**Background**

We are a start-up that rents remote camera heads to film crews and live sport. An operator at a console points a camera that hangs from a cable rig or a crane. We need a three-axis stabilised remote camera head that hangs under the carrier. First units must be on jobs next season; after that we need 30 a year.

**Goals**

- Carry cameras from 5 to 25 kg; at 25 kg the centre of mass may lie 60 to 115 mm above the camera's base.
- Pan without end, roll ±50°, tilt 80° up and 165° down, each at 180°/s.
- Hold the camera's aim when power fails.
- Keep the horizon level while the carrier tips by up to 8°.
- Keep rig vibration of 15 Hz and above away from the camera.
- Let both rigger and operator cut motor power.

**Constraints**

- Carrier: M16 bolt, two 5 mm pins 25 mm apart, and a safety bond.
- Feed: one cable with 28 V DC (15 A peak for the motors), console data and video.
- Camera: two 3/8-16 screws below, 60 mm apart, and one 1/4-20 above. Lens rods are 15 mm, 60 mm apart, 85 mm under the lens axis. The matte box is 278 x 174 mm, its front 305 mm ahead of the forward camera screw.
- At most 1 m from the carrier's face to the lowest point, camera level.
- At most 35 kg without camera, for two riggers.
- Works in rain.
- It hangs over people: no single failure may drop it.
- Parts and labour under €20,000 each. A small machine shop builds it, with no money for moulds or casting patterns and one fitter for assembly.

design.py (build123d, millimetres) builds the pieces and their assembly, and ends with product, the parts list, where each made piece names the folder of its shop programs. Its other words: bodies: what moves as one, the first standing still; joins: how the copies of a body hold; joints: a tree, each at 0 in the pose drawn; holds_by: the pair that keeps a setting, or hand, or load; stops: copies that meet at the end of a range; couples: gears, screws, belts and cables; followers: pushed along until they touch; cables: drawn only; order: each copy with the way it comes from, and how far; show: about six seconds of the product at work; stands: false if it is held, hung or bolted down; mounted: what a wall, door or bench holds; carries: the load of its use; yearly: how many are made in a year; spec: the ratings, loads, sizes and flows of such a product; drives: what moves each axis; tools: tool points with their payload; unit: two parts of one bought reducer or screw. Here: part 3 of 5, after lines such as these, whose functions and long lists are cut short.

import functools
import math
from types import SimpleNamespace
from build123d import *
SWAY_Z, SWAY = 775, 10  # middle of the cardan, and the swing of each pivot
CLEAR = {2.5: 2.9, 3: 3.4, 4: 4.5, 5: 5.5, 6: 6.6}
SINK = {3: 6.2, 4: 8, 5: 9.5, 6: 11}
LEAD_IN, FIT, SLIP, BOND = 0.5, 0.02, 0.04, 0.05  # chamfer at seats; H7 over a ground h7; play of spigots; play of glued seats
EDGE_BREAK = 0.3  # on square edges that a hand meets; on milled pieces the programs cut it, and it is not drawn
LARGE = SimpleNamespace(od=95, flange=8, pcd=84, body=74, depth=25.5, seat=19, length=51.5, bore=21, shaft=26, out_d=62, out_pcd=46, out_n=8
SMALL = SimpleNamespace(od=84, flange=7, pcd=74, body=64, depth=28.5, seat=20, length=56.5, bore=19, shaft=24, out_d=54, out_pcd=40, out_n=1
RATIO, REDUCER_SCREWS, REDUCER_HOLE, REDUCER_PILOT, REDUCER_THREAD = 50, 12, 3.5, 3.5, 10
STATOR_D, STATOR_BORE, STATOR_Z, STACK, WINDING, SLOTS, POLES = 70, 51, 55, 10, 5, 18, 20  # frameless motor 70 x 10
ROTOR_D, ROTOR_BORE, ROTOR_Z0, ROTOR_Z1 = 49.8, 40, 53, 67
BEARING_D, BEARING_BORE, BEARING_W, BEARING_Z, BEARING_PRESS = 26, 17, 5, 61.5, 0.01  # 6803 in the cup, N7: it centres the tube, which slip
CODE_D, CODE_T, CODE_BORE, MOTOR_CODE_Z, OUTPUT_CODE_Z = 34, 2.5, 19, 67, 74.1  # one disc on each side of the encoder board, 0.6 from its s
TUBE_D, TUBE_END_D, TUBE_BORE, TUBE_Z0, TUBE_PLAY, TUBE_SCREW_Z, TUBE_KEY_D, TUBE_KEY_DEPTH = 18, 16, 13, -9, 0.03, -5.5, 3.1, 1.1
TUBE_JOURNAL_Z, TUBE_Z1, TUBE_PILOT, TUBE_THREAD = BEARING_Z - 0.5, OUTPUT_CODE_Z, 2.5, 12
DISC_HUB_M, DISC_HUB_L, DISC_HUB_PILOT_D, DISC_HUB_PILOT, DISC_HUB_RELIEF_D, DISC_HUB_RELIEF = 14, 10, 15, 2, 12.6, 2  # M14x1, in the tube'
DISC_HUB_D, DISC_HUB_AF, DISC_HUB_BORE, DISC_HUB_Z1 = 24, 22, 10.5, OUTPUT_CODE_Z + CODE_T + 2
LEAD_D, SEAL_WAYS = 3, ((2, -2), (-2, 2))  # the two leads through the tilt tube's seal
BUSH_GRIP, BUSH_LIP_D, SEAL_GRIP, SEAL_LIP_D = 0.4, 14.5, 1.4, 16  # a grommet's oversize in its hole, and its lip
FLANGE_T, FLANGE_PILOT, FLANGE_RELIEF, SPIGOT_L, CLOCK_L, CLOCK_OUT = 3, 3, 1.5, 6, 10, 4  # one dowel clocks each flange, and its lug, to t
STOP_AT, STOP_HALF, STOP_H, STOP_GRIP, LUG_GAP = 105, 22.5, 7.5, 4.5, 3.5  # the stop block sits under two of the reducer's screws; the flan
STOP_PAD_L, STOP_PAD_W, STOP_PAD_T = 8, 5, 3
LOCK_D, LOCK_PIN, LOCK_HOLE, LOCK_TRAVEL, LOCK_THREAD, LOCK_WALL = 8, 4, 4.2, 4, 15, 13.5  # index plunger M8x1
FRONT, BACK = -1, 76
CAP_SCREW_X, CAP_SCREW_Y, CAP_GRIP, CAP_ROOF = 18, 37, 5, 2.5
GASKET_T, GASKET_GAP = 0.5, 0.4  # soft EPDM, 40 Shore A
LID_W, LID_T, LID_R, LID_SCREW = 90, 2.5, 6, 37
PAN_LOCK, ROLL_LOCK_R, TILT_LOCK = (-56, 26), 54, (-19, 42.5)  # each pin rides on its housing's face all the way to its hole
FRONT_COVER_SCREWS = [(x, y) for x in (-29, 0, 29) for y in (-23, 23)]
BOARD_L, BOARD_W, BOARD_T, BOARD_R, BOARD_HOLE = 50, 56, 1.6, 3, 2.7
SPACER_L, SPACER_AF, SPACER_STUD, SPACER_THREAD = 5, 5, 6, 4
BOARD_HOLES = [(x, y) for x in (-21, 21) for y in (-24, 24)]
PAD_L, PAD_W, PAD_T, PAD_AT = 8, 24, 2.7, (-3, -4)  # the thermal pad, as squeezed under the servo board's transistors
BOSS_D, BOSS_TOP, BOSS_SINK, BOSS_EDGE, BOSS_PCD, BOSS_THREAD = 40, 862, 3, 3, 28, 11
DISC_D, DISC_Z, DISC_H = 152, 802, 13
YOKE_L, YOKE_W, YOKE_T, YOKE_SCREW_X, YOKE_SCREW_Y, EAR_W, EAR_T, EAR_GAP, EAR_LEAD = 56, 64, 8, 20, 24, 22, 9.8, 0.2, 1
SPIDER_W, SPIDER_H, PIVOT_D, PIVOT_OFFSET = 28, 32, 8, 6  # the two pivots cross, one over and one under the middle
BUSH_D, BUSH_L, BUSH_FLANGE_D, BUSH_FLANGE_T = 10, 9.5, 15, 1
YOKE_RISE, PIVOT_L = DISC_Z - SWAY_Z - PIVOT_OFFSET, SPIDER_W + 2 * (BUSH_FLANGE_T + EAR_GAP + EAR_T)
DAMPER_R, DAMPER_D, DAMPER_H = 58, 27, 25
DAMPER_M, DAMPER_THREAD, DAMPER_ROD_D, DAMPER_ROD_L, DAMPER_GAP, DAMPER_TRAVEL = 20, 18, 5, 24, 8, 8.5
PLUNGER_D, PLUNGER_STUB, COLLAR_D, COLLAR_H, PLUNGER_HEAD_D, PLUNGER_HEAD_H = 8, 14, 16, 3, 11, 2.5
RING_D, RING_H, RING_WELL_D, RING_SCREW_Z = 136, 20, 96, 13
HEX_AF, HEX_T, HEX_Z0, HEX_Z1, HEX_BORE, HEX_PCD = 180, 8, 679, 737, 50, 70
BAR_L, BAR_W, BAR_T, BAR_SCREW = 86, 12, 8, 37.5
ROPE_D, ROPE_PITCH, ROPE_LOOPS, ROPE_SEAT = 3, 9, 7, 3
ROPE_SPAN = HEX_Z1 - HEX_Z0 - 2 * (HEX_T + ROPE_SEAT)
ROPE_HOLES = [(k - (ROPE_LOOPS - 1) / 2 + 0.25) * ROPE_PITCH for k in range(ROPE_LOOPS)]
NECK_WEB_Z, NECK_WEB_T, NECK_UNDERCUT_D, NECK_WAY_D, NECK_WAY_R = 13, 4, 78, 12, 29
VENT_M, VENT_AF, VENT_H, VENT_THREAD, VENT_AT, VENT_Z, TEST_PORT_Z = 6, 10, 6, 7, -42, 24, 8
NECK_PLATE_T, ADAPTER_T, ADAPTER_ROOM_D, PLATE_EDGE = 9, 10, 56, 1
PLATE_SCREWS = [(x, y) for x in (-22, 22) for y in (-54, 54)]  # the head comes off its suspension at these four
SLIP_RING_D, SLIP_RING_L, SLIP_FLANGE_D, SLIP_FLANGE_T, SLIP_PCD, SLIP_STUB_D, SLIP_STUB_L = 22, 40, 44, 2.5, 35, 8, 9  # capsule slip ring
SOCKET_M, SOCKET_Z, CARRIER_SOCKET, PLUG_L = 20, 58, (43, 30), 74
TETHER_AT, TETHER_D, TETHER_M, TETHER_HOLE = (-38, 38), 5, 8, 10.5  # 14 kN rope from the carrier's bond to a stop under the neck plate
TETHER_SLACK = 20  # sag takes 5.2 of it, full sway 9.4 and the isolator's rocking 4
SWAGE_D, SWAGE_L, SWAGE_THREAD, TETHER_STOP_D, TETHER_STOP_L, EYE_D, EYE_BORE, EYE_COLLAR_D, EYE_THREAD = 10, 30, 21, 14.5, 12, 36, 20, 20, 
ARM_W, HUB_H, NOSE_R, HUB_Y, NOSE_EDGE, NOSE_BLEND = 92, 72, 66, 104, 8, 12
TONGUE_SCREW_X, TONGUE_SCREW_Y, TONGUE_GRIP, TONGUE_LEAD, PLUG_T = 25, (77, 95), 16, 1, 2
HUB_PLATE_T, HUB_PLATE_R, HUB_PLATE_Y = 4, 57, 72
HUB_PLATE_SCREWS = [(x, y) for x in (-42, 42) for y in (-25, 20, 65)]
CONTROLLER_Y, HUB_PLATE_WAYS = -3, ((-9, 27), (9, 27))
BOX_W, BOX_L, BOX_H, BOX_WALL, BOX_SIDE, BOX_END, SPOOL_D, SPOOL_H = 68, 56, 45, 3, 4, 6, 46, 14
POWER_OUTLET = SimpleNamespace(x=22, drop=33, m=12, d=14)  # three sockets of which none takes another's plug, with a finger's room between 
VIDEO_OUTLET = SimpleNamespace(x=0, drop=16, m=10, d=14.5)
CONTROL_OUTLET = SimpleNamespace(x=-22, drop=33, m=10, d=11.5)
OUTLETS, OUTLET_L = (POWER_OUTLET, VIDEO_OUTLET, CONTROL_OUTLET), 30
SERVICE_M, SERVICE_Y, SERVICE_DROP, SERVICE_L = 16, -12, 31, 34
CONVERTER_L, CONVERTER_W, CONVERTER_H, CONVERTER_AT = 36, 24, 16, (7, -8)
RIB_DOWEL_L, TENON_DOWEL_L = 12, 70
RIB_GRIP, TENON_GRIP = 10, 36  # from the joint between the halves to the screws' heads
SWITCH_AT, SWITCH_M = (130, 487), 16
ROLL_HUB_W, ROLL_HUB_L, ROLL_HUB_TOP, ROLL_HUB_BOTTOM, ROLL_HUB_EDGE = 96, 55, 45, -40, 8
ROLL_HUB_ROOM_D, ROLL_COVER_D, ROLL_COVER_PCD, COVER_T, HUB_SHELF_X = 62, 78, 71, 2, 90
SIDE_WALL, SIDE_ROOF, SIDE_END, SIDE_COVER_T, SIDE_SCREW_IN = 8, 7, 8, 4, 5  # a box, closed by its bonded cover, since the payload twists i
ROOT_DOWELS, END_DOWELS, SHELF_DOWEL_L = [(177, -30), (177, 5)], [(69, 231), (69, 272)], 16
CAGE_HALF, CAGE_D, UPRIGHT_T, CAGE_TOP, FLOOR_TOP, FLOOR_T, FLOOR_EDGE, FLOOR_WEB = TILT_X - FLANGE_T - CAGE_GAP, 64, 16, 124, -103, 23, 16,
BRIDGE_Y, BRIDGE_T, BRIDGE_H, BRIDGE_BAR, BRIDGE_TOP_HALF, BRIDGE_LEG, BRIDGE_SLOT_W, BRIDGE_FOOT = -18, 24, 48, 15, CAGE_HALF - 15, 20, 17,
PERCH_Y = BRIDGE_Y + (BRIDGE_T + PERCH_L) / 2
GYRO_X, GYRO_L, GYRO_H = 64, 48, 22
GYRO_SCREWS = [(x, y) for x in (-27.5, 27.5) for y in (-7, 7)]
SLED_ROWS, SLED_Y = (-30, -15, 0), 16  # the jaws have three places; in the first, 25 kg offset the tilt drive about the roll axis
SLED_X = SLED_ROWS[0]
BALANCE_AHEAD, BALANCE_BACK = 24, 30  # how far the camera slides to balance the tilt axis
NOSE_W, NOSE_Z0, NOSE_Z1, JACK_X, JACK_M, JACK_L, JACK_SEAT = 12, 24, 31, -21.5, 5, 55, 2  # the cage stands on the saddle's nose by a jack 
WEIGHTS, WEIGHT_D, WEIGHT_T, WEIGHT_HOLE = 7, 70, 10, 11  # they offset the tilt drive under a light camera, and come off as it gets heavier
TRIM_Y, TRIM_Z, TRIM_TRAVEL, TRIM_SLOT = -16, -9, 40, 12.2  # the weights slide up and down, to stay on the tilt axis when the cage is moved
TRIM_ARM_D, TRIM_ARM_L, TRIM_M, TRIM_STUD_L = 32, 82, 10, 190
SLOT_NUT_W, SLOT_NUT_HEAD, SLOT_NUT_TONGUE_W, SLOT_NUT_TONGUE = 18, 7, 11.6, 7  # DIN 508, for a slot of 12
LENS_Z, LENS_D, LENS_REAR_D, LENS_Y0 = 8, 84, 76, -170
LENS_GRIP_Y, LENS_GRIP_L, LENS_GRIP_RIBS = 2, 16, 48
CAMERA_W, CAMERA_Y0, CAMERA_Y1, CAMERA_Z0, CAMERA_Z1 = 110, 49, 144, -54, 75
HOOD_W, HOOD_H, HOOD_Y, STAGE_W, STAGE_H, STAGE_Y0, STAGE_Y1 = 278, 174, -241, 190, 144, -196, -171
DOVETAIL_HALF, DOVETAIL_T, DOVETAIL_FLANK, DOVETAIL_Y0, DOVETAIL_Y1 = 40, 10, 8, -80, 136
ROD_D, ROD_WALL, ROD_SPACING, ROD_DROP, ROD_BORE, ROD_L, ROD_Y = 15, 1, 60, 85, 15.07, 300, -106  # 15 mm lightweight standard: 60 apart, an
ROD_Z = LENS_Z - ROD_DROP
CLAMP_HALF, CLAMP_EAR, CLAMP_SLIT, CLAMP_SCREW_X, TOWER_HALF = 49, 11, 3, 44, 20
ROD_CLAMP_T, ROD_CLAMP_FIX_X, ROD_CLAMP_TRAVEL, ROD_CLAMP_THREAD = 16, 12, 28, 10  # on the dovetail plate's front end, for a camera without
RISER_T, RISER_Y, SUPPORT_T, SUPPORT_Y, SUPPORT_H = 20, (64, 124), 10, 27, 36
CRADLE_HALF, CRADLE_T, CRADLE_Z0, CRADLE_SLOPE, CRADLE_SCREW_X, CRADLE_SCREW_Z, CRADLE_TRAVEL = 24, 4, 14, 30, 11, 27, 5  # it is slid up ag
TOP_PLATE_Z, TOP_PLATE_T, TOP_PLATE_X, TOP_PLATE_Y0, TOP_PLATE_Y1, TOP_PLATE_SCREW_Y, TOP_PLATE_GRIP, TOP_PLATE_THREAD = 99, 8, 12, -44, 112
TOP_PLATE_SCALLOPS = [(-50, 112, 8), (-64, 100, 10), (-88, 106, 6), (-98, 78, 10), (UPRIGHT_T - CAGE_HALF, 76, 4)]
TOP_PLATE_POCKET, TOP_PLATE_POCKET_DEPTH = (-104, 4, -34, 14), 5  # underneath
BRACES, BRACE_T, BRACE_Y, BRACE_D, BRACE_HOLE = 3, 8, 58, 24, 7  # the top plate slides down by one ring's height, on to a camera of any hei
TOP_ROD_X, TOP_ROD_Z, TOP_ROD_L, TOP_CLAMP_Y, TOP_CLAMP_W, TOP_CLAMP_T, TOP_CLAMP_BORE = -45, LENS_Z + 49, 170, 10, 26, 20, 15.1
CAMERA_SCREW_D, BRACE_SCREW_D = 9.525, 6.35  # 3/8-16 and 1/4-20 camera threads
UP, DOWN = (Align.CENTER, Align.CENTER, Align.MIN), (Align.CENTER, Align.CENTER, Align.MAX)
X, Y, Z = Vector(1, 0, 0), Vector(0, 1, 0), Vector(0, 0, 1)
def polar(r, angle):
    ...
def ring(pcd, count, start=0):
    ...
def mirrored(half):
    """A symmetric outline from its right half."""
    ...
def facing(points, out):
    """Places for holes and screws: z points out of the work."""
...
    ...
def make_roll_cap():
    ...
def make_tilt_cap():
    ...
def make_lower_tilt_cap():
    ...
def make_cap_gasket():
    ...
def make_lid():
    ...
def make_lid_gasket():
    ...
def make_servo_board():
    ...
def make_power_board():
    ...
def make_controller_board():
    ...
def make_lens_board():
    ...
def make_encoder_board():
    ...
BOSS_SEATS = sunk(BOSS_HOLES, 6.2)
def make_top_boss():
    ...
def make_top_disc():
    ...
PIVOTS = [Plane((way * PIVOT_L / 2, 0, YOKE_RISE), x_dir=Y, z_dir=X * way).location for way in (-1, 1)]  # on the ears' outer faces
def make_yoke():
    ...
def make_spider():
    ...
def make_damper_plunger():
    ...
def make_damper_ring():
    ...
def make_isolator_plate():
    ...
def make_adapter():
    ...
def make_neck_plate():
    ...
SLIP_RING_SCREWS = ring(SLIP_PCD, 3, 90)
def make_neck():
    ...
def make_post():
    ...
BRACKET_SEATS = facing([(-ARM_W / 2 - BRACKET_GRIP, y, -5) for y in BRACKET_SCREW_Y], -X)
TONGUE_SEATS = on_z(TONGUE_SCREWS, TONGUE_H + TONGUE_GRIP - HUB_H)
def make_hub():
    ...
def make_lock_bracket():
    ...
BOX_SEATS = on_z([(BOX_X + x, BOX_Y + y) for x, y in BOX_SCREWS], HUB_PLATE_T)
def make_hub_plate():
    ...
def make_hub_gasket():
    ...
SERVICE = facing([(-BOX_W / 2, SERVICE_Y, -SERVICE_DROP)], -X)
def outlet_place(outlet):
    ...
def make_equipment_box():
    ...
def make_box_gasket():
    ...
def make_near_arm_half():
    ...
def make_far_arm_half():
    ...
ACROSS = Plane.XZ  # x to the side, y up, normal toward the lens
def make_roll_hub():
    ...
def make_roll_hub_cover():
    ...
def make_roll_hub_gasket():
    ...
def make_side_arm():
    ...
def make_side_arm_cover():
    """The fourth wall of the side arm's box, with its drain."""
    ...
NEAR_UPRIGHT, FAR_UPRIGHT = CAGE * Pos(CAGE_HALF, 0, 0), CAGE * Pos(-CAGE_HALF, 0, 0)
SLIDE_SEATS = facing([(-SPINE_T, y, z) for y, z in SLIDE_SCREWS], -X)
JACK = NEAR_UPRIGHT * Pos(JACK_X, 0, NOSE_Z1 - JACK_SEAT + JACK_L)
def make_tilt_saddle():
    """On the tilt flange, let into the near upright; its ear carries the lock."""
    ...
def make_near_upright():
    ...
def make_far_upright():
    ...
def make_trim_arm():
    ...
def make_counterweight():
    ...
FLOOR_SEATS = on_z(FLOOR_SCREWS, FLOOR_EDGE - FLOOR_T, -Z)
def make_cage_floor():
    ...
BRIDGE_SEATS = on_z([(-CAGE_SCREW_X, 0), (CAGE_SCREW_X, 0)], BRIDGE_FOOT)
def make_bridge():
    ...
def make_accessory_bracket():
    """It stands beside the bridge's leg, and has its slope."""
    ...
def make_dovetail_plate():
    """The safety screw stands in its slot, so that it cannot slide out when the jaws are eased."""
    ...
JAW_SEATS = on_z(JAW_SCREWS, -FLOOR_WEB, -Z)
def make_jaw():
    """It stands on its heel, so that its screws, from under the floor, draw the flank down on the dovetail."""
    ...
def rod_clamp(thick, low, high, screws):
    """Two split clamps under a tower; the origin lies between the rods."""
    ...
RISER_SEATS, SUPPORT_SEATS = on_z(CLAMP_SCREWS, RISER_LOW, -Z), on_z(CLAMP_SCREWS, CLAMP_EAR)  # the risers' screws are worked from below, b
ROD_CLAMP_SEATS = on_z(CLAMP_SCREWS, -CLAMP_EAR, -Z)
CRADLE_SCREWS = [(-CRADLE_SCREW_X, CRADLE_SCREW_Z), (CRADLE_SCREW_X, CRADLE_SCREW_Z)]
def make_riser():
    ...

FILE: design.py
def make_lens_support():
    with BuildPart() as support:
        rod_clamp(SUPPORT_T, -CLAMP_EAR, SUPPORT_H, SUPPORT_SEATS)
        drill(facing([(x, SUPPORT_T / 2, z) for x, z in CRADLE_SCREWS], Y), 4, SUPPORT_T)
    return support.part


def make_rod_clamp():
    """Its slots set the rods' height; turned over, it carries them lower than the dovetail plate."""
    with BuildPart() as clamp:
        rod_clamp(ROD_CLAMP_T, -CLAMP_EAR, SUPPORT_H, ROD_CLAMP_SEATS)
        for x in (-ROD_CLAMP_FIX_X, ROD_CLAMP_FIX_X):
            cut_prism(slot_face(ROD_CLAMP_TRAVEL, CLEAR[5], ACROSS.offset(-ROD_CLAMP_T / 2), (x, ROD_CLAMP_TRAVEL / 2)), ROD_CLAMP_T, -Y)
    return clamp.part


def make_lens_cradle():
    """Its vee takes barrels of any size; the origin lies between the rods."""
    c, s = polar(1, CRADLE_SLOPE)
    apex = ROD_DROP - LENS_REAR_D / 2 / c
    with BuildPart() as cradle:
        add_prism(outline([*mirrored([(CRADLE_HALF, apex + CRADLE_HALF * s / c, 1), (CRADLE_HALF, CRADLE_Z0, 3)]), (0, apex, 5)]), CRADLE_T)
        for at in CRADLE_SCREWS:
            cut_prism(slot_face(2 * CRADLE_TRAVEL, CLEAR[4], at=at), CRADLE_T)
    return cradle.part


def rod(length):
    with BuildPart() as tube:
        Cylinder(ROD_D / 2, length, align=UP)
        Hole(ROD_D / 2 - ROD_WALL)
        chamfer(tube.edges().filter_by(GeomType.CIRCLE), EDGE_BREAK)
    return tube.part


def make_rod():
    return rod(ROD_L)


def make_top_rod():
    return rod(TOP_ROD_L)


TOP_PLATE_HOLES = facing([(UPRIGHT_T - CAGE_HALF, y, TOP_PLATE_T / 2) for y in TOP_PLATE_SCREW_Y], -X)


def make_top_plate():
    """Its slots and holes suit each of the jaws' three places."""
    root, slide = UPRIGHT_T - CAGE_HALF, SLED_Y + BRACE_Y + (BALANCE_BACK - BALANCE_AHEAD) / 2
    with BuildPart() as plate:
        add_prism(outline([(root, -CAGE_D / 2), (root + 24, TOP_PLATE_Y0), (TOP_PLATE_X, TOP_PLATE_Y0, 6), (TOP_PLATE_X, TOP_PLATE_Y1, 6), *TOP_PLATE_SCALLOPS]), TOP_PLATE_T)
        cut_prism(oblong(*TOP_PLATE_POCKET, 8.5), TOP_PLATE_POCKET_DEPTH)
        for row in SLED_ROWS:
            cut_prism(slot_face(BALANCE_AHEAD + BALANCE_BACK, BRACE_HOLE, at=(row, slide)), TOP_PLATE_T)
        drill(on_z({(row + TOP_ROD_X + x, SLED_Y + TOP_CLAMP_Y + y) for row in SLED_ROWS for x, y in TOP_CLAMP_SCREWS}, TOP_PLATE_T), CLEAR[4], TOP_PLATE_T)
        tap(TOP_PLATE_HOLES, 4, TOP_PLATE_THREAD)
    return plate.part


def make_top_brace():
    with BuildPart() as brace:
        turned([(BRACE_HOLE, 0), (BRACE_D, 0), (BRACE_D, BRACE_T), (BRACE_HOLE, BRACE_T)])
    return brace.part

def make_top_clamp():
    half, high = TOP_CLAMP_W / 2, TOP_PLATE_Z - TOP_ROD_Z
    with BuildPart() as clamp:
        add_prism(outline(mirrored([(half, -half, 6), (half, high)]), ACROSS.offset(-TOP_CLAMP_T / 2)), TOP_CLAMP_T, -Y)
        drill(facing([(0, TOP_CLAMP_T / 2, 0)], Y), TOP_CLAMP_BORE, TOP_CLAMP_T)
        tap(on_z(TOP_CLAMP_SCREWS, high), 4, 9)
        drill(facing([(0, 0, -half)], -Z), 5, half)
    return clamp.part


# ================================================================ Bought parts
def cut_key_socket(top, af, depth):
    with BuildSketch(Plane.XY.offset(top)) as key:
        RegularPolygon(af / 2, 6, major_radius=False)
    cut_prism(key.sketch, depth, -Z)


@functools.cache
def socket_screw(m, length):
    """ISO 4762, and the camera's inch size."""
    head, af = {2.5: (4.5, 2), 3: (5.5, 2.5), 4: (7, 3), 5: (8.5, 4), 6: (10, 5), CAMERA_SCREW_D: (14.3, 7.94)}[m]
    with BuildPart() as screw:
        turned([(0, -length), (0.76 * m, -length), (m, 0.12 * m - length), (m, 0), (head, 0), (head, 0.9 * m), (0.9 * head, m), (0, m)])
        cut_key_socket(m, af, 0.55 * m)
    return screw.part


@functools.cache
def button_screw(m, length):
    """ISO 7380."""
    head, high, af = {2.5: (4.7, 1.4, 1.5), 3: (5.7, 1.65, 2), 4: (7.6, 2.2, 2.5), 5: (9.5, 2.75, 3)}[m]
    with BuildPart() as screw:
        turned([(0, -length), (0.76 * m, -length), (m, 0.12 * m - length), (m, 0), (head, 0), (head, 0.15 * high), (0.8 * head, 0.65 * high), (1.3 * af, high), (0, high)])
        cut_key_socket(high, af, 0.7 * high)
    return screw.part


def make_jack_screw():
    """ISO 4017."""
    with BuildPart() as screw:
        with BuildSketch():
            RegularPolygon(4, 6, major_radius=False, rotation=30)
        extrude(amount=3.5)
        turned([(0, -JACK_L), (0.76 * JACK_M, -JACK_L), (JACK_M, 0.12 * JACK_M - JACK_L), (JACK_M, 0), (0, 0)])
    return screw.part


def set_screw(m, length):
    """ISO 4026."""
    with BuildPart() as screw:
        turned([(0, -length), (0.76 * m, -length), (m, 0.12 * m - length), (m, 0), (0, 0)])
        cut_key_socket(0, m / 2, min(0.4 * length, 0.8 * m))
    return screw.part


def make_shoulder_screw():
    """ISO 7379; its shoulder is f9."""
    d, top = PIVOT_D - 0.03, PIVOT_L + 5.5
    with BuildPart() as screw:
        turned([(0, -11), (4.8, -11), (6, -10.4), (6, -2.6), (4.6, -2.6), (4.6, 0), (d - 0.5, 0), (d, 0.25), (d, PIVOT_L), (13, PIVOT_L), (13, top - 0.5), (12, top), (0, top)])
        cut_key_socket(top, 4, 3.3)
    return screw.part


def hex_nut(m, af, high, flange=None):
    """With a nylon insert, and a flange if its diameter is given."""
    corner, body = round(1.15 * af, 1), round(0.74 * high, 1)
    with BuildPart() as nut:
        with BuildSketch():
            RegularPolygon(af / 2, 6, major_radius=False)
        extrude(amount=high)
        turned([(0, 0), (af, 0), (corner, 0.1 * m), (corner, body - 0.1 * m), (af, body), (af - 1, body), (af - 1, high - 0.1 * m), (0.8 * af, high), (0, high)], Mode.INTERSECT)
        if flange:
            turned([(0, 0), (flange, 0), (flange, 1.1), (af, 2), (0, 2)])
        Hole(m / 2)
    return nut.part


def make_slot_nut():
    with BuildPart() as nut:
        Box(SLOT_NUT_W, SLOT_NUT_W, SLOT_NUT_HEAD, align=DOWN)
        Box(SLOT_NUT_W, SLOT_NUT_TONGUE_W, SLOT_NUT_TONGUE, align=UP)
        Hole(TRIM_M / 2)
    return nut.part


def make_trim_stud():
    with BuildPart() as stud:
        turned([(0, -TRIM_STUD_L), (TRIM_M - 1.2, -TRIM_STUD_L), (TRIM_M, 0.6 - TRIM_STUD_L), (TRIM_M, 0), (0, 0)])
    return stud.part


def make_standoff():
    with BuildPart() as standoff:
        with BuildSketch():
            RegularPolygon(SPACER_AF / 2, 6, major_radius=False, rotation=30)
        extrude(amount=SPACER_L)
        turned([(0, -SPACER_STUD), (2, -SPACER_STUD), (2.5, 0.25 - SPACER_STUD), (2.5, 0), (0, 0)])
        drill([Pos(0, 0, SPACER_L)], 2.5, SPACER_THREAD)
    return standoff.part


def make_pivot_bush():
    d, end = BUSH_D + 0.03, BUSH_FLANGE_T - BUSH_L
    with BuildPart() as bush:
        turned([(PIVOT_D, end), (d - 0.4, end), (d, end + 0.6), (d, 0), (BUSH_FLANGE_D, 0), (BUSH_FLANGE_D, BUSH_FLANGE_T), (PIVOT_D + 1, BUSH_FLANGE_T), (PIVOT_D, BUSH_FLANGE_T - 0.5)])
    return bush.part


def make_bearing_inner():
    return sleeve(19.9, BEARING_BORE, BEARING_W)


def make_bearing_outer():
    """With its balls and shields."""
    with BuildPart() as race:
        turned([(20.3, 0.3), (23.1, 0.3), (23.1, 0), (BEARING_D, 0), (BEARING_D, BEARING_W), (23.1, BEARING_W), (23.1, BEARING_W - 0.3), (20.3, BEARING_W - 0.3)])
    return race.part


@functools.cache
def sleeve(outside, bore, length):
    with BuildPart() as tube:
        turned([(bore, 0), (outside, 0), (outside, length), (bore, length)])
    return tube.part


def dowel(d, length):
    with BuildPart() as pin:
        turned([(0, 0), (0.8 * d, 0), (d, 0.1 * d), (d, length - 0.1 * d), (0.8 * d, length), (0, length)])
    return pin.part


def reducer_housing(unit):
    with BuildPart() as case:
        with Locations((0, 0, -unit.depth)):
            Cylinder(unit.body / 2, unit.depth + unit.seat - REDUCER_PILOT, align=UP)
        chamfer(case.edges().filter_by(GeomType.CIRCLE), 0.8)
        Cylinder(unit.od / 2, unit.flange, align=UP)
        with Locations((0, 0, unit.flange)):
            with PolarLocations(unit.pcd / 2, REDUCER_SCREWS):
                Hole(REDUCER_HOLE / 2, unit.flange)
        with BuildSketch(Plane.XY.offset(0.2 * unit.depth - unit.depth)):  # joint of the input cover
            Circle(unit.body / 2 + 1)
            Circle(unit.body / 2 - 0.4, mode=Mode.SUBTRACT)
        extrude(amount=0.5, mode=Mode.SUBTRACT)
        with Locations((0, 0, -unit.depth)):
            with PolarLocations(0.43 * unit.body, 6, start_angle=30):  # sunk screws of the cover
                Cylinder(0.035 * unit.body, 4, mode=Mode.SUBTRACT)
        with Locations((0, 0, 2)):  # the output turns in here, on its rollers
            Cylinder(unit.out_d / 2 + 0.45, unit.seat, align=UP, mode=Mode.SUBTRACT)
        Hole(unit.shaft / 2 + 0.45)
    return case.part


def reducer_output(unit):
    with BuildPart() as disc:
        with Locations((0, 0, 2.3)):
            Cylinder(unit.out_d / 2, unit.seat - 2.3, align=UP)
        chamfer(disc.edges().filter_by(GeomType.CIRCLE), 0.5)
        with Locations((0, 0, unit.seat)):
            with PolarLocations(unit.out_pcd / 2, unit.out_n):
                Hole(unit.out_m / 2, 1.5 * unit.out_m)
            Cylinder(unit.shaft / 2 + 2.5, 2, mode=Mode.SUBTRACT)  # seat of the shaft's seal
        Hole(unit.shaft / 2 + 0.45)
    return disc.part


def reducer_input(unit):
    low = unit.seat + 1 - unit.length
    with BuildPart() as shaft:
        with Locations((0, 0, low)):
            Cylinder(unit.shaft / 2, unit.length, align=UP)
            Cylinder(unit.in_d / 2, -unit.depth - 0.4 - low, align=UP)
            with PolarLocations(unit.in_pcd / 2, 6):
                Cylinder(1.5, 9, mode=Mode.SUBTRACT)
        Hole(unit.bore / 2)
        chamfer(shaft.faces().sort_by(Axis.Z)[-1].edges(), 0.5)
    return shaft.part


def make_stator():
    with BuildPart() as stack:
        with Locations((0, 0, STACK / 2)):
            Cylinder(STATOR_D / 2, STACK)
            Cylinder(STATOR_BORE / 2, STACK, mode=Mode.SUBTRACT)
            with PolarLocations(STATOR_BORE / 2, SLOTS):
                Box(2.4, 1.2, STACK, mode=Mode.SUBTRACT)  # slot mouths between the teeth
    return stack.part


def make_windings():
    outer, inner = STATOR_D / 2 - 2, STATOR_BORE / 2 + 1.3
    with BuildPart() as coils:
        with Locations((0, 0, -WINDING / 2), (0, 0, STACK + WINDING / 2)):
            Cylinder(outer, WINDING)
            Cylinder(inner, WINDING, mode=Mode.SUBTRACT)
        ends = coils.edges().filter_by(GeomType.CIRCLE).group_by(Axis.Z)
        chamfer(ends[0] + ends[-1], WINDING * 0.3)
        with Locations((0, 0, -WINDING), (0, 0, STACK + WINDING)):
            with PolarLocations((outer + inner) / 2, SLOTS):
                Box(outer - inner + 2, 0.5 + STATOR_D / 150, WINDING * 1.5, mode=Mode.SUBTRACT)  # between the coils
    return coils.part


def make_rotor():
    length = ROTOR_Z1 - ROTOR_Z0
    with BuildPart() as rotor:
        with Locations((0, 0, STACK / 2)):
            Cylinder(ROTOR_D / 2, length)
            Cylinder(ROTOR_BORE / 2, length, mode=Mode.SUBTRACT)
            with PolarLocations(ROTOR_D / 2, POLES):
                Box((ROTOR_D - ROTOR_BORE) * 0.55, 0.5, length, mode=Mode.SUBTRACT)  # between the magnets
    return rotor.part


def make_damper_body():
    """Its shoulder bears under the top disc."""
    bore, floor = DAMPER_ROD_D + 0.1, DAMPER_ROD_L + DAMPER_TRAVEL - DAMPER_H - DAMPER_GAP
    with BuildPart() as body:
        turned([(0, DAMPER_THREAD), (DAMPER_M - 1, DAMPER_THREAD), (DAMPER_M, DAMPER_THREAD - 0.5), (DAMPER_M, 0), (DAMPER_D, 0), (DAMPER_D, 2 - DAMPER_H), (DAMPER_D - 3, -DAMPER_H),
                (bore, -DAMPER_H), (bore, floor), (0, floor)])
        cut_key_socket(DAMPER_THREAD, 6, 4)
    return body.part


def make_damper_rod():
    with BuildPart() as piston:
        turned([(0, 0), (DAMPER_ROD_D - 2, 0), (DAMPER_ROD_D, 0.5), (DAMPER_ROD_D, DAMPER_ROD_L), (0, DAMPER_ROD_L)])
    return piston.part


def make_stop_pad():
    with BuildPart() as pad:
        Box(STOP_PAD_L, STOP_PAD_W, STOP_PAD_T, align=UP)
    return pad.part


def make_lock_body():
    with BuildPart() as body:
        turned([(LOCK_PIN + 0.06, -LOCK_THREAD), (LOCK_D - 1.2, -LOCK_THREAD), (LOCK_D, 0.6 - LOCK_THREAD), (LOCK_D, 0), (LOCK_PIN + 0.06, 0)])
        with BuildSketch():
            RegularPolygon(5, 6, major_radius=False)
            Circle(LOCK_PIN / 2 + 0.03, mode=Mode.SUBTRACT)
        extrude(amount=5)
    return body.part


def make_lock_pin():
    low, r, high = 5.3, 9, 17  # the knob
    with BuildPart() as pin:
        with Locations((0, 0, -LOCK_THREAD - LOCK_TRAVEL)):
            Cylinder(LOCK_PIN / 2, LOCK_THREAD + LOCK_TRAVEL + low + 1, align=UP)
        chamfer(pin.edges().group_by(Axis.Z)[0], 0.08 * LOCK_PIN)
        with BuildSketch(Plane.XZ):
            with BuildLine():
                neck = Spline((0.62 * r, low), (0.94 * r, low + 0.55 * high), tangents=((-0.1, 1), (1, 0.9)))
                rim = ThreePointArc(neck @ 1, (r, low + 0.65 * high), (0.93 * r, low + 0.76 * high))
                crown = Spline(rim @ 1, (0, low + high), tangents=((-0.6, 0.5), (-1, 0)))
                Polyline(crown @ 1, (0, low), neck @ 0)
            make_face()
        revolve(axis=Axis.Z)
    return pin.part


def bush_body(bore, grip, lip, hole=TUBE_BORE):
    turned([(bore, -7), (hole - 0.6, -7), (hole + grip, -6), (hole + grip, 0), (lip, 0), (lip, 1), (bore + 1, 1), (bore, 0.5)])


def make_cable_bush():
    with BuildPart() as bush:
        bush_body(9, BUSH_GRIP, BUSH_LIP_D)
    return bush.part


def make_disc_bush():
    with BuildPart() as bush:
        bush_body(7.5, BUSH_GRIP, BUSH_LIP_D, DISC_HUB_BORE)
    return bush.part


def make_cable_seal():
    with BuildPart() as seal:
        bush_body(0, SEAL_GRIP, SEAL_LIP_D)
        drill(on_z([(x, -y) for x, y in SEAL_WAYS], 1), LEAD_D, 8)
    return seal.part


def make_screw_plug():
    with BuildPart() as plug:
        turned([(0, 0), (SINK[6] - 0.6, 0), (SINK[6] + 0.3, 0.6), (SINK[6] + 0.3, PLUG_T), (0, PLUG_T)])
    return plug.part


def make_thermal_pad():
    with BuildPart() as pad:
        Box(PAD_L, PAD_W, PAD_T, align=UP)
    return pad.part


SLIP_NOSE = NECK_WEB_T + 2


def make_slip_ring_body():
    top = SLIP_RING_L - SLIP_NOSE
    with BuildPart() as body:
        turned([(SLIP_STUB_D + 0.4, -SLIP_NOSE), (SLIP_RING_D, -SLIP_NOSE), (SLIP_RING_D, 0), (SLIP_FLANGE_D, 0), (SLIP_FLANGE_D, SLIP_FLANGE_T), (SLIP_RING_D, SLIP_FLANGE_T), (SLIP_RING_D, top), (0, top), (0, top - 3), (SLIP_STUB_D + 0.4, top - 3)])
        drill(on_z(SLIP_RING_SCREWS, SLIP_FLANGE_T), CLEAR[3], SLIP_FLANGE_T)
    return body.part


def make_slip_ring_rotor():
    with BuildPart() as rotor:
        turned([(0, -SLIP_NOSE - SLIP_STUB_L), (SLIP_STUB_D, -SLIP_NOSE - SLIP_STUB_L), (SLIP_STUB_D, SLIP_RING_L - SLIP_NOSE - 3.2), (0, SLIP_RING_L - SLIP_NOSE - 3.2)])
    return rotor.part


def make_rope_bar():
    with BuildPart() as bar:
        Box(BAR_W, BAR_L, BAR_T, align=UP)
        drill(facing([(BAR_W / 2, y, ROPE_SEAT) for y in ROPE_HOLES], X), ROPE_D, BAR_W)
        drill(on_z(BAR_SCREWS, BAR_T), 5, BAR_T)
    return bar.part


def make_rope_coil():
    """The rope runs straight through each bar and winds on by half a pitch between them."""
    r, side = ROPE_SPAN / 2, BAR_W / 2 + 0.3
    passes = sorted([(y, -1) for y in ROPE_HOLES] + [(-y, 1) for y in ROPE_HOLES])
    with BuildPart() as coil:
        with BuildLine() as path:
            for k, (y, way) in enumerate(passes):
                Line((-way * side, y, way * r), (way * side, y, way * r))
                if k + 1 < len(passes):
                    turns = [j / 6 for j in range(7)]
                    Spline(*((way * (side + r * math.sin(math.pi * t)), y + ROPE_PITCH / 4 * (1 - math.cos(math.pi * t)), way * r * math.cos(math.pi * t)) for t in turns), tangents=((way, 0, 0), (-way, 0, 0)))
        y, way = passes[0]
        with BuildSketch(Plane((-way * side, y, way * r), z_dir=X)):
            Circle(ROPE_D / 2)
        sweep(path=path.wire())
    return coil.part


def make_eye_nut():
    with BuildPart() as eye:
        turned([(0, 0), (EYE_COLLAR_D, 0), (EYE_COLLAR_D, EYE_THREAD - 3), (EYE_COLLAR_D - 6, EYE_THREAD), (0, EYE_THREAD)])
        with Locations(Pos(0, 0, EYE_D / 2 + 1) * Rot(90, 0, 0)):
            Torus((EYE_D + EYE_BORE) / 4, (EYE_D - EYE_BORE) / 4)
        drill([Pos(0, 0, EYE_D / 2)], TETHER_M, EYE_D / 2)
    return eye.part


def make_tether_stud():
    with BuildPart() as stud:
        turned([(0, -SWAGE_L), (SWAGE_D - 2, -SWAGE_L), (SWAGE_D, 2 - SWAGE_L), (SWAGE_D, 0), (TETHER_M, 0), (TETHER_M, SWAGE_THREAD - 0.7), (TETHER_M - 1.4, SWAGE_THREAD), (0, SWAGE_THREAD)])
    return stud.part


def make_tether_stop():
    with BuildPart() as stop:
        turned([(TETHER_D, 0), (TETHER_STOP_D, 0), (TETHER_STOP_D, 1 - TETHER_STOP_L), (TETHER_STOP_D - 2, -TETHER_STOP_L), (TETHER_D, -TETHER_STOP_L)])
    return stop.part


def make_vent():
    with BuildPart() as vent:
        with BuildSketch():
            RegularPolygon(VENT_AF / 2, 6, major_radius=False)
        extrude(amount=VENT_H / 2)
        turned([(0, -VENT_THREAD), (VENT_M - 1, -VENT_THREAD), (VENT_M, 0.5 - VENT_THREAD), (VENT_M, VENT_H / 2), (VENT_AF - 0.4, VENT_H / 2), (VENT_AF - 0.4, VENT_H - 1), (VENT_AF - 3, VENT_H), (0, VENT_H)])
    return vent.part


def make_socket():
    with BuildPart() as socket:
        turned([(0, -8), (SOCKET_M, -8), (SOCKET_M, 0), (26, 0), (26, 3), (SOCKET_M, 3), (SOCKET_M, 11), (16, 11), (16, 4), (0, 4)])
    return socket.part


def make_socket_nut():
    with BuildPart() as nut:
        with BuildSketch():
            RegularPolygon(11.5, 6, major_radius=False, rotation=30)
            Circle(SOCKET_M / 2, mode=Mode.SUBTRACT)
        extrude(amount=-3)
    return nut.part


def make_plug_ring():
    with BuildPart() as collar:
        turned([(SOCKET_M, 3), (27, 3), (28, 4), (28, 14), (24, 16), (0, 16), (0, 11), (SOCKET_M, 11)])
        with Locations((0, 0, 9)):
            with PolarLocations(14, 16):
                Box(1.2, 1.5, 8, mode=Mode.SUBTRACT)
    return collar.part


def make_plug_boot():
    with BuildPart() as boot:
        turned([(0, 16), (19, 16), (18, PLUG_L - 10), (19, PLUG_L - 9), (19, PLUG_L - 5), (14, PLUG_L), (0, PLUG_L)])
    return boot.part


def plugged_socket(m, d, length, wall=BOX_END):
    with BuildPart() as plug:
        turned([(0, -wall), (m, -wall), (m, 0), (d, 0), (d, 3), (d - 2, 3), (d - 2, 5), (d, 5), (d, 0.7 * length), (0.6 * d, length), (0, length)])
    return plug.part


def camera_outlet(outlet):
    return plugged_socket(outlet.m, outlet.d, OUTLET_L)


def make_switch_body():
    with BuildPart() as body:
        turned([(0, -26), (SWITCH_M - 2, -26), (SWITCH_M - 2, -12), (SWITCH_M, -12), (SWITCH_M, 0), (17, 0), (17, 8), (12.2, 8), (12.2, 2), (0, 2)])
        with BuildSketch():
            RegularPolygon(10, 6, major_radius=False)
            Circle(7, mode=Mode.SUBTRACT)
        extrude(amount=4)
    return body.part


def make_switch_button():
    with BuildPart() as button:
        turned([(0, 2), (12, 2), (12, 8), (10, 9), (0, 9)])
    return button.part


def make_converter():
    with BuildPart() as case:
        add_prism(centred(CONVERTER_L, CONVERTER_W, 3), CONVERTER_H)
    return case.part


def make_gyro():
    with BuildPart() as gyro:
        add_prism(oblong(-GYRO_L / 2 - 8, GYRO_L / 2 + 8, -BRIDGE_T / 2, BRIDGE_T / 2, 2), 3)
        add_prism(outline([(-GYRO_L / 2, 3), (GYRO_L / 2, 3), (GYRO_L / 2, GYRO_H), (-6, GYRO_H), (-GYRO_L / 2, 9)], ACROSS.offset(-BRIDGE_T / 2)), BRIDGE_T, -Y)
        drill(on_z(GYRO_SCREWS, 3), CLEAR[3], 3)
    return gyro.part


OPTICS = Plane((0, 0, LENS_Z), x_dir=X, z_dir=Y).location  # z along the lens, toward the camera
CAMERA_JACKS = [(x, CAMERA_Y1, z) for x, z in ((38, 10), (20, 35), (0, 55))]


def make_camera():
    half = CAMERA_W / 2
    with BuildPart() as camera:
        add_prism(oblong(-half, half, CAMERA_Z0, CAMERA_Z1, 10, ACROSS.offset(-CAMERA_Y0)), CAMERA_Y1 - CAMERA_Y0, Y)
        with Locations(*((x, CAMERA_Y0 + 20 + 9 * k, 10) for x in (-half, half) for k in range(7))):
            Box(4, 4, 70, mode=Mode.SUBTRACT)
        with Locations(*facing(CAMERA_JACKS, Y)):
            Cylinder(6, 12, align=UP)
        drill(on_z([(0, y) for y in RISER_Y], CAMERA_Z0, -Z), CAMERA_SCREW_D, 10)
        drill(on_z([(0, BRACE_Y)], CAMERA_Z1), BRACE_SCREW_D, 8)
    return camera.part


def make_lens():
    bands = [(LENS_Y0, 88), (-150, LENS_D), (-72, 87), (-68, LENS_D), (-63, 87), (-59, LENS_D - 2), (-24, 86), (-20, LENS_D - 2), (-12, 86), (-8, LENS_D - 4), (12, 82), (17, LENS_REAR_D), (38, 84), (CAMERA_Y0, None)]
    with BuildPart() as lens:
        turned([(0, LENS_Y0 + 3), (78, LENS_Y0 + 7), (80, LENS_Y0), *((d, z) for (y, d), (end, _) in zip(bands, bands[1:]) for z in (y, end)), (0, CAMERA_Y0)])
        with Locations((0, 0, LENS_GRIP_Y)):
            with PolarLocations(LENS_D / 2 - 2, LENS_GRIP_RIBS):
                Box(1.6, 2.5, LENS_GRIP_L, mode=Mode.SUBTRACT)
    return lens.part


def make_matte_box():
    def frame(y, w, h, r):
        return oblong(-w / 2, w / 2, -h / 2, h / 2, r, Plane.XY.offset(y))

    with BuildPart() as hood:
        add_prism(frame(HOOD_Y, HOOD_W, HOOD_H, 9), 5)
        loft([frame(HOOD_Y + 5, HOOD_W - 6, HOOD_H - 6, 8), frame(STAGE_Y0, STAGE_W - 4, STAGE_H - 4, 8)])
        add_prism(frame(STAGE_Y0, STAGE_W, STAGE_H, 8), STAGE_Y1 - STAGE_Y0)
        turned([(88, STAGE_Y1), (116, STAGE_Y1), (116, STAGE_Y1 + 6), (102, STAGE_Y1 + 6), (102, STAGE_Y1 + 16), (88, STAGE_Y1 + 16)])
        loft([frame(HOOD_Y, HOOD_W - 8, HOOD_H - 8, 6), frame(STAGE_Y0 - 2, STAGE_W - 14, STAGE_H - 14, 6)], mode=Mode.SUBTRACT)
        for k, (w, h) in enumerate(((154, 112), (138, 102), (120, 94))):
            cut_prism(frame(STAGE_Y0 - 3, w, h, 5), 8 * (k + 1))
        drill([Pos(0, 0, STAGE_Y1)], 88, 6)
        with Locations(*((x, y, STAGE_Y0 + z) for x in (-STAGE_W / 2, STAGE_W / 2) for y, z in ((0, 8), (0, 17)))):
            Box(2, STAGE_H, 1, mode=Mode.SUBTRACT)  # between the filter trays
        with Locations(*facing([(STAGE_W / 2, y, STAGE_Y0 + z) for y, z in ((8, 6), (32, 18))], X), *facing([(-20, -STAGE_H / 2, STAGE_Y0 + 12)], -Y)):
            Cylinder(6, 14)  # tray and flag screws
    return hood.part


LENS_PLUGS = [(-75, y, TOP_ROD_Z + 10) for y in (-131, -121, -111)]


def make_lens_drive():
    with BuildPart() as drive:
        add_prism(oblong(-92, -32, LENS_Z + 7, TOP_ROD_Z + 10, 8, ACROSS.offset(140)), 50, Y)
        drill(facing([(0, 0, LENS_Z)], Y), LENS_D + 4.5, 150)
        drill(facing([(TOP_ROD_X, 0, TOP_ROD_Z)], Y), ROD_D, 150)
        with Locations(*LENS_PLUGS):
            Cylinder(3.5, 17, align=UP)
    return drive.part


# ================================================================ Where the copies stand
def on_drives(places, drives=DRIVES):
    return [frame * p for frame, unit in drives for p in places(unit)]


def fit(part, places):
    return [p * part for p in places]


def reducer_seats(unit):
    """The first two are the stop block's."""
    return on_z(ring(unit.pcd, REDUCER_SCREWS, STOP_AT - 180 / REDUCER_SCREWS), unit.seat - unit.flange, -Z)


def stop_place(unit):
    return Rot(0, 0, STOP_AT) * Pos(0, 0, unit.seat - unit.flange) * FLIP


def stop_pads(unit):
    middle = (unit.body + 2 + unit.od) / 4
    return [stop_place(unit) * Rot(0, 0, way * STOP_HALF) * Plane((middle, 0, STOP_H - STOP_PAD_W / 2), x_dir=X, z_dir=Y * way).location for way in (-1, 1)]


FRAMES = [PAN, ROLL, TILT]
REDUCERS = on_drives(lambda unit: [Pos(0, 0, unit.seat) * FLIP])
MOTORS = on_each(FRAMES, [Pos(0, 0, STATOR_Z)])
BAYS = [*DRIVE_BAYS, POWER_BAY, LENS_BAY, CONTROLLER_BAY]
STOPS = on_drives(lambda unit: [stop_place(unit)], DRIVES[1:])
TUBE_SCREWS = on_each(FRAMES, sunk(tube_screw(TUBE_END_D), TUBE_KEY_DEPTH - 6))
LOCK_SEAT = -FLANGE_T - LOCK_WALL
LOCKS = [HUB * Pos(*PAN_LOCK, -LOCK_WALL) * FLIP, ROLL * Pos(0, -ROLL_LOCK_R, LOCK_SEAT) * FLIP, TILT * Pos(*TILT_LOCK, LOCK_SEAT) * FLIP]
SLIP_RING = NECK * Pos(0, 0, NECK_WEB_Z + NECK_WEB_T)
BAR_PLACES = on_each(HEX_PLATES, [bar * Pos(0, 0, HEX_T) for bar in BARS])
ROLL_COVER = ROLL_HUB * ACROSS.offset(ROLL_HUB_L + GASKET_GAP).location
SIDE_COVER = SIDE * Pos(0, 0, -SIDE_COVER_T)
FLOOR = CAGE * Pos(0, 0, FLOOR_TOP)
JAWS = [FLOOR * Pos(SLED_X, 0, 0) * Rot(0, 0, a) for a in (0, 180)]
DOVETAIL = SLED * Pos(0, 0, FLOOR_TOP)
RISERS = [SLED * Pos(0, y, ROD_Z) for y in RISER_Y]
SUPPORT = SLED * Pos(0, SUPPORT_Y, ROD_Z)
ROD_CLAMP = SLED * Pos(0, DOVETAIL_Y0 - ROD_CLAMP_T / 2, ROD_Z) * Rot(0, 180, 0)
CRADLE = SUPPORT * ACROSS.offset(SUPPORT_T / 2).location
TOP_PLATE = CAGE * Pos(0, 0, TOP_PLATE_Z)
TOP_CLAMP = SLED * Pos(TOP_ROD_X, TOP_CLAMP_Y, TOP_ROD_Z)
TRIM = FAR_UPRIGHT * Plane((0, TRIM_Y, TRIM_Z), x_dir=Z, z_dir=-X).location
TRIM_END = TRIM * Pos(0, 0, TRIM_ARM_L + WEIGHTS * WEIGHT_T)
PERCH = CAGE * Pos(0, PERCH_Y, CAGE_TOP)
GYRO = BRIDGE * Pos(GYRO_X, 0, BRIDGE_H)
SWITCH = ARM * on_arm([SWITCH_AT], ARM_W / 2)[0]
DAMPER_SEATS = within(DISC, on_z(DAMPERS, 0))
DAMPER_TIPS = sunk(DAMPER_SEATS, DAMPER_H + DAMPER_GAP)
TETHER_TOP, TETHER_END = DISC * Pos(TETHER_AT), NECK_PLATE * Pos(*TETHER_AT, -TETHER_SLACK)
ALONG = Rot(-90, 0, 0)

if __name__ == "__main__":
    assembly = Compound(children=[
        DISC * Pos(0, 0, DISC_H - BOSS_SINK) * make_top_boss(),  # Top boss-1
        DISC * make_top_disc(),  # Top disc-1
        *fit(socket_screw(6, 12), within(DISC, BOSS_SEATS)),  # Boss screw
        *fit(make_yoke(), YOKES),  # Yoke
        *fit(socket_screw(6, 16), on_each(YOKES, on_z(YOKE_SCREWS, YOKE_T))),  # Yoke screw
        *fit(make_pivot_bush(), on_each(YOKES, sunk(PIVOTS, EAR_T + EAR_GAP + BUSH_FLANGE_T))),  # Pivot bush
        Pos(0, 0, SWAY_Z) * make_spider(),  # Spider-1
        *fit(make_shoulder_screw(), on_each(YOKES, sunk(PIVOTS[1:], PIVOT_L))),  # Pivot screw
        *fit(hex_nut(6, 10, 9, flange=14.2), on_each(YOKES, PIVOTS[:1])),  # Pivot nut
        *fit(make_damper_body(), DAMPER_SEATS),  # Damper body
        *fit(make_damper_rod(), DAMPER_TIPS),  # Damper rod
        *fit(make_damper_plunger(), within(RING, on_z(DAMPERS, RING_H))),  # Damper plunger
        RING * make_damper_ring(),  # Damper ring-1
        *fit(button_screw(4, 8), within(RING, sunk(RING_SCREWS, RING_D / 2 - DAMPER_R - (PLUNGER_D - SLIP) / 2 - 8))),  # Plunger screw
        *fit(button_screw(4, 6), [DISC * DISC_EARTH, RING * RING_EARTH]),  # Earth screw
        *fit(make_isolator_plate(), HEX_PLATES),  # Isolator plate
        *fit(socket_screw(6, 16), on_each(HEX_PLATES, on_z(HEX_SCREWS, HEX_T))),  # Isolator screw
        *fit(make_rope_bar(), BAR_PLACES),  # Rope bar
        *fit(button_screw(5, 16), on_each(BAR_PLACES, on_z(BAR_SCREWS, -HEX_T, -Z))),  # Bar screw
        *fit(make_rope_coil(), within(Pos(0, 0, (HEX_Z0 + HEX_Z1) / 2), BARS)),  # Rope coil
        TETHER_TOP * make_tether_stud(),  # Tether stud-1
        TETHER_TOP * Pos(0, 0, DISC_H) * Rot(0, 0, 45) * make_eye_nut(),  # Eye nut-1

        TETHER_END * make_tether_stop(),  # Tether stop-1
        ADAPTER * make_adapter(),  # Adapter-1
        NECK_PLATE * make_neck_plate(),  # Neck plate-1
        *fit(socket_screw(6, 20), within(NECK_PLATE, on_z(PLATE_SCREWS, 0, -Z))),  # Plate screw
        NECK * make_neck(),  # Neck-1
        NECK * VENT * make_vent(),  # Breather vent-1
        NECK * TEST_PORT * button_screw(4, 6),  # Test port screw-1
        *fit(make_post(), within(NECK, on_z(POSTS, 0))),  # Post
        *fit(socket_screw(6, 60), within(NECK_PLATE, on_z(POSTS, NECK_PLATE_T))),  # Post screw
        SLIP_RING * make_slip_ring_body(),  # Slip ring body-1
        SLIP_RING * make_slip_ring_rotor(),  # Slip ring rotor-1
        *fit(button_screw(3, 6), within(SLIP_RING, on_z(SLIP_RING_SCREWS, SLIP_FLANGE_T))),  # Slip ring screw
        PAN * Pos(0, 0, TUBE_Z1 - DISC_HUB_L - 1) * sleeve(DISC_HUB_BORE + 0.5, SLIP_STUB_D - 1, 22),  # Drive sleeve-1
        DISC * Pos(*CARRIER_SOCKET, DISC_H) * plugged_socket(SOCKET_M, 26, 14, DISC_H),  # Carrier socket-1
        FEED * make_socket(),  # Feed socket-1
        FEED * Pos(0, 0, -CAP_ROOF) * make_socket_nut(),  # Socket nut-1
        FEED * make_plug_ring(),  # Feed plug ring-1
        FEED * make_plug_boot(),  # Feed plug boot-1
        PAN * make_pan_housing(),  # Pan housing-1
        ROLL * make_roll_housing(),  # Roll housing-1
        TILT * make_tilt_housing(),  # Tilt housing-1
        *fit(reducer_housing(LARGE), REDUCERS[:2]),  # Large reducer housing
        *fit(reducer_output(LARGE), REDUCERS[:2]),  # Large reducer output
        *fit(reducer_input(LARGE), REDUCERS[:2]),  # Large reducer input
        REDUCERS[2] * reducer_housing(SMALL),  # Small reducer housing-1
        REDUCERS[2] * reducer_output(SMALL),  # Small reducer output-1
        REDUCERS[2] * reducer_input(SMALL),  # Small reducer input-1
        *fit(socket_screw(3, 14), [*on_drives(lambda unit: reducer_seats(unit)[2:]), *within(PAN, reducer_seats(LARGE)[:2])]),  # Reducer screw
        STOPS[0] * make_large_stop_block(),  # Large stop block-1
        STOPS[1] * make_small_stop_block(),  # Small stop block-1
        *fit(socket_screw(3, 20), on_drives(lambda unit: within(stop_place(unit), stop_screws(unit)), DRIVES[1:])),  # Stop screw
        *fit(make_stop_pad(), on_drives(stop_pads, DRIVES[1:])),  # Stop pad
        *fit(make_stator(), MOTORS),  # Stator
        *fit(make_windings(), MOTORS),  # Windings
        *fit(make_rotor(), MOTORS),  # Rotor
        *fit(make_large_rotor_hub(), FRAMES[:2]),  # Large rotor hub
        TILT * make_small_rotor_hub(),  # Small rotor hub-1
        *fit(button_screw(3, 8), on_drives(rotor_screws)),  # Rotor screw
        *fit(make_bearing_outer(), on_each(FRAMES, [Pos(0, 0, BEARING_Z)])),  # Tube bearing outer
        *fit(make_bearing_inner(), on_each(FRAMES, [Pos(0, 0, BEARING_Z)])),  # Tube bearing inner
        *fit(sleeve(CODE_D, CODE_BORE, CODE_T), on_each(FRAMES, [Pos(0, 0, MOTOR_CODE_Z)])),  # Motor encoder disc
        *fit(sleeve(CODE_D, CODE_BORE, CODE_T), on_each(FRAMES, [Pos(0, 0, OUTPUT_CODE_Z)])),  # Output encoder disc
        *fit(make_bearing_cup(), FRAMES),  # Bearing cup
        *fit(make_disc_hub(), FRAMES),  # Disc hub
        *fit(make_large_output_flange(), FRAMES[:2]),  # Large output flange
        TILT * make_small_output_flange(),  # Small output flange-1
        *fit(dowel(4, CLOCK_L), sunk(on_drives(clock_pin), CLOCK_L - CLOCK_OUT)),  # Flange dowel
        *fit(make_cable_tube(), FRAMES),  # Cable tube
        *fit(set_screw(3, 6), TUBE_SCREWS),  # Tube set screw
        *fit(make_cable_bush(), [*on_each(FRAMES[:2], [Pos(0, 0, TUBE_Z0) * FLIP]), *(HUB_PLATE * Pos(*at, HUB_PLATE_T) for at in HUB_PLATE_WAYS)]),  # Cable bush
        *fit(make_disc_bush(), on_each(FRAMES[1:], [Pos(0, 0, DISC_HUB_Z1)])),  # Disc bush
        TILT * Pos(0, 0, TUBE_Z0) * FLIP * make_cable_seal(),  # Cable seal-1
        *fit(socket_screw(4, 16), on_each(FRAMES[:2], output_screws(LARGE, -FLANGE_T - LARGE.grip))),  # Large output screw
        *fit(socket_screw(3, 16), within(TILT, output_screws(SMALL, -FLANGE_T - SMALL.grip))),  # Small output screw
        *fit(make_encoder_board(), on_each(FRAMES, [ENCODER])),  # Encoder board
        *fit(button_screw(2.5, 6), on_each(FRAMES, within(ENCODER, on_z(ENCODER_SCREWS, BOARD_T)))),  # Encoder screw
        *fit(make_thermal_pad(), on_each(DRIVE_BAYS, [Pos(PAD_AT)])),  # Thermal pad
        *fit(make_servo_board(), on_each(DRIVE_BAYS, [ON_SPACERS])),  # Servo board
        POWER_BAY * ON_SPACERS * make_power_board(),  # Power board-1
        LENS_BAY * ON_SPACERS * make_lens_board(),  # Lens board-1
        CONTROLLER_BAY * ON_SPACERS * make_controller_board(),  # Controller board-1
        *fit(make_standoff(), on_each(BAYS, on_z(BOARD_HOLES, 0))),  # Board spacer
        *fit(socket_screw(2.5, 5), on_each(BAYS, on_z(BOARD_HOLES, SPACER_L + BOARD_T))),  # Board screw
        CAPS[0] * make_pan_cap(),  # Pan cap-1
        CAPS[1] * make_feed_cap(),  # Feed cap-1
        *fit(make_roll_cap(), CAPS[2:4]),  # Roll cap
        CAPS[4] * make_tilt_cap(),  # Tilt cap-1
        CAPS[5] * make_lower_tilt_cap(),  # Lower tilt cap-1
        TILT * TILT_FRONT * make_front_cover(),  # Front cover-1
        *fit(button_screw(3, 6), within(TILT * TILT_FRONT, on_z(FRONT_COVER_SCREWS, COVER_T))),  # Front cover screw
        *fit(make_cap_gasket(), CAPS),  # Cap gasket
        *fit(socket_screw(3, 10), on_each(CAPS, on_z(CAP_SCREWS, CAP_GRIP))),  # Cap screw
        *fit(make_lid(), on_each(FRAMES[1:], [LID])),  # Lid
        *fit(make_lid_gasket(), on_each(FRAMES[1:], [Pos(0, 0, BACK)])),  # Lid gasket
        *fit(button_screw(3, 8), on_each(FRAMES[1:], within(LID, on_z(LID_SCREWS, LID_T)))),  # Lid screw
        *fit(make_lock_body(), LOCKS),  # Lock body
        *fit(make_lock_pin(), sunk(LOCKS, -LOCK_TRAVEL)),  # Lock pin
        HUB * make_hub(),  # Hub-1
        HUB * make_lock_bracket(),  # Lock bracket-1
        *fit(socket_screw(4, 20), within(HUB, BRACKET_SEATS)),  # Bracket screw
        HUB_PLATE * Pos(0, 0, HUB_PLATE_T) * make_hub_gasket(),  # Hub gasket-1
        HUB_PLATE * make_hub_plate(),  # Hub plate-1
        *fit(button_screw(3, 10), within(HUB_PLATE, on_z(HUB_PLATE_SCREWS, 0, -Z))),  # Hub plate screw
        BOX * make_box_gasket(),  # Box gasket-1
        BOX * make_equipment_box(),  # Equipment box-1
        *fit(button_screw(3, 10), within(HUB_PLATE, BOX_SEATS)),  # Box screw
        BOX * Pos(*CONVERTER_AT, BOX_WALL - BOX_H) * make_converter(),  # Video converter-1
        BOX * outlet_place(POWER_OUTLET) * camera_outlet(POWER_OUTLET),  # Camera outlet-1
        BOX * outlet_place(VIDEO_OUTLET) * camera_outlet(VIDEO_OUTLET),  # Video outlet-1
        BOX * outlet_place(CONTROL_OUTLET) * camera_outlet(CONTROL_OUTLET),  # Control outlet-1
        *fit(plugged_socket(SERVICE_M, 22, SERVICE_L), within(BOX, SERVICE)),  # Service socket
        ARM * make_near_arm_half(),  # Near arm half-1
        ARM * make_far_arm_half(),  # Far arm half-1
        *fit(dowel(4, RIB_DOWEL_L), within(ARM, on_arm(RIB_DOWELS, -RIB_DOWEL_L / 2))),  # Arm dowel
        *fit(dowel(8, TENON_DOWEL_L), within(ARM, on_arm(TENON_DOWELS, -TENON_DOWEL_L / 2))),  # Tenon dowel
        *fit(socket_screw(4, 20), within(ARM, on_arm(RIB_SCREWS, -RIB_GRIP, -Z))),  # Rib screw
        *fit(socket_screw(6, 70), within(ARM, on_arm(TENON_SCREWS, -TENON_GRIP, -Z))),  # Tenon screw
        *fit(socket_screw(6, 30), within(HUB, TONGUE_SEATS)),  # Tongue screw
        *fit(make_screw_plug(), within(HUB, on_z(TONGUE_SCREWS, -PLUG_T))),  # Screw plug
        SWITCH * make_switch_body(),  # Motor switch-1
        SWITCH * make_switch_button(),  # Motor switch button-1
        ROLL_HUB * make_roll_hub(),  # Roll hub-1
        ROLL_COVER * Pos(0, 0, -GASKET_GAP) * make_roll_hub_gasket(),  # Roll hub gasket-1
        ROLL_COVER * make_roll_hub_cover(),  # Roll hub cover-1
        SIDE * make_side_arm(),  # Side arm-1
        SIDE_COVER * make_side_arm_cover(),  # Side arm cover-1
        *fit(button_screw(3, 8), within(ROLL_COVER, on_z(ROLL_COVER_SCREWS, COVER_T))),  # Cover screw
        *fit(button_screw(3, 10), within(SIDE_COVER, on_z(SIDE_COVER_SCREWS, 0, -Z))),  # Side cover screw
        *fit(socket_screw(6, 30), [*END_SEATS, *ROOT_SEATS]),  # Shelf screw
        *fit(dowel(6, SHELF_DOWEL_L), within(SIDE, on_z([*END_DOWELS, *ROOT_DOWELS], -SHELF_DOWEL_L / 2))),  # Shelf dowel
        NEAR_UPRIGHT * make_tilt_saddle(),  # Tilt saddle-1
        NEAR_UPRIGHT * make_near_upright(),  # Near upright-1
        *fit(sleeve(12, 6.4, 1.6), within(NEAR_UPRIGHT, SLIDE_SEATS)),  # Slide washer
        *fit(socket_screw(6, 25), within(NEAR_UPRIGHT, sunk(SLIDE_SEATS, -1.6))),  # Slide screw
        JACK * make_jack_screw(),  # Jack screw-1
        FAR_UPRIGHT * make_far_upright(),  # Far upright-1
        FLOOR * make_cage_floor(),  # Cage floor-1
        *fit(socket_screw(6, 20), within(FLOOR, FLOOR_SEATS)),  # Floor screw
        BRIDGE * make_bridge(),  # Bridge-1
        PERCH * make_accessory_bracket(),  # Accessory bracket-1
        *fit(socket_screw(6, 16), [*within(BRIDGE, BRIDGE_SEATS), PERCH * BRIDGE_SEATS[1]]),  # Bridge screw
        GYRO * make_gyro(),  # Gyro unit-1
        *fit(socket_screw(3, 8), within(GYRO, on_z(GYRO_SCREWS, 3))),  # Gyro screw
        TRIM * Pos(0, 0, -UPRIGHT_T) * make_slot_nut(),  # Slot nut-1
        TRIM * Pos(0, 0, TRIM_STUD_L - UPRIGHT_T - SLOT_NUT_HEAD) * make_trim_stud(),  # Trim stud-1
        TRIM * make_trim_arm(),  # Trim arm-1
        *fit(make_counterweight(), [TRIM * Pos(0, 0, TRIM_ARM_L + k * WEIGHT_T) for k in range(WEIGHTS)]),  # Counterweight
        TRIM_END * hex_nut(TRIM_M, 16, 11.4),  # Weight nut-1
        DOVETAIL * make_dovetail_plate(),  # Dovetail plate-1
        JAWS[0] * Pos(0, 0, -FLOOR_WEB) * FLIP * socket_screw(6, 12),  # Safety screw-1
        *fit(make_jaw(), JAWS),  # Jaw
        *fit(socket_screw(5, 16), on_each(JAWS, JAW_SEATS)),  # Jaw screw
        *fit(socket_screw(5, 12), within(DOVETAIL, FOOT_SEATS)),  # Riser foot screw
        *fit(make_riser(), RISERS),  # Riser
        *fit(socket_screw(4, 25), on_each(RISERS, RISER_SEATS)),  # Riser screw
        *fit(make_rod(), [SLED * Pos(x, ROD_Y, ROD_Z) * ALONG for x in (-ROD_SPACING / 2, ROD_SPACING / 2)]),  # Rod
        SUPPORT * make_lens_support(),  # Lens support-1
        *fit(socket_screw(4, 20), within(SUPPORT, SUPPORT_SEATS)),  # Support screw
        CRADLE * make_lens_cradle(),  # Lens cradle-1
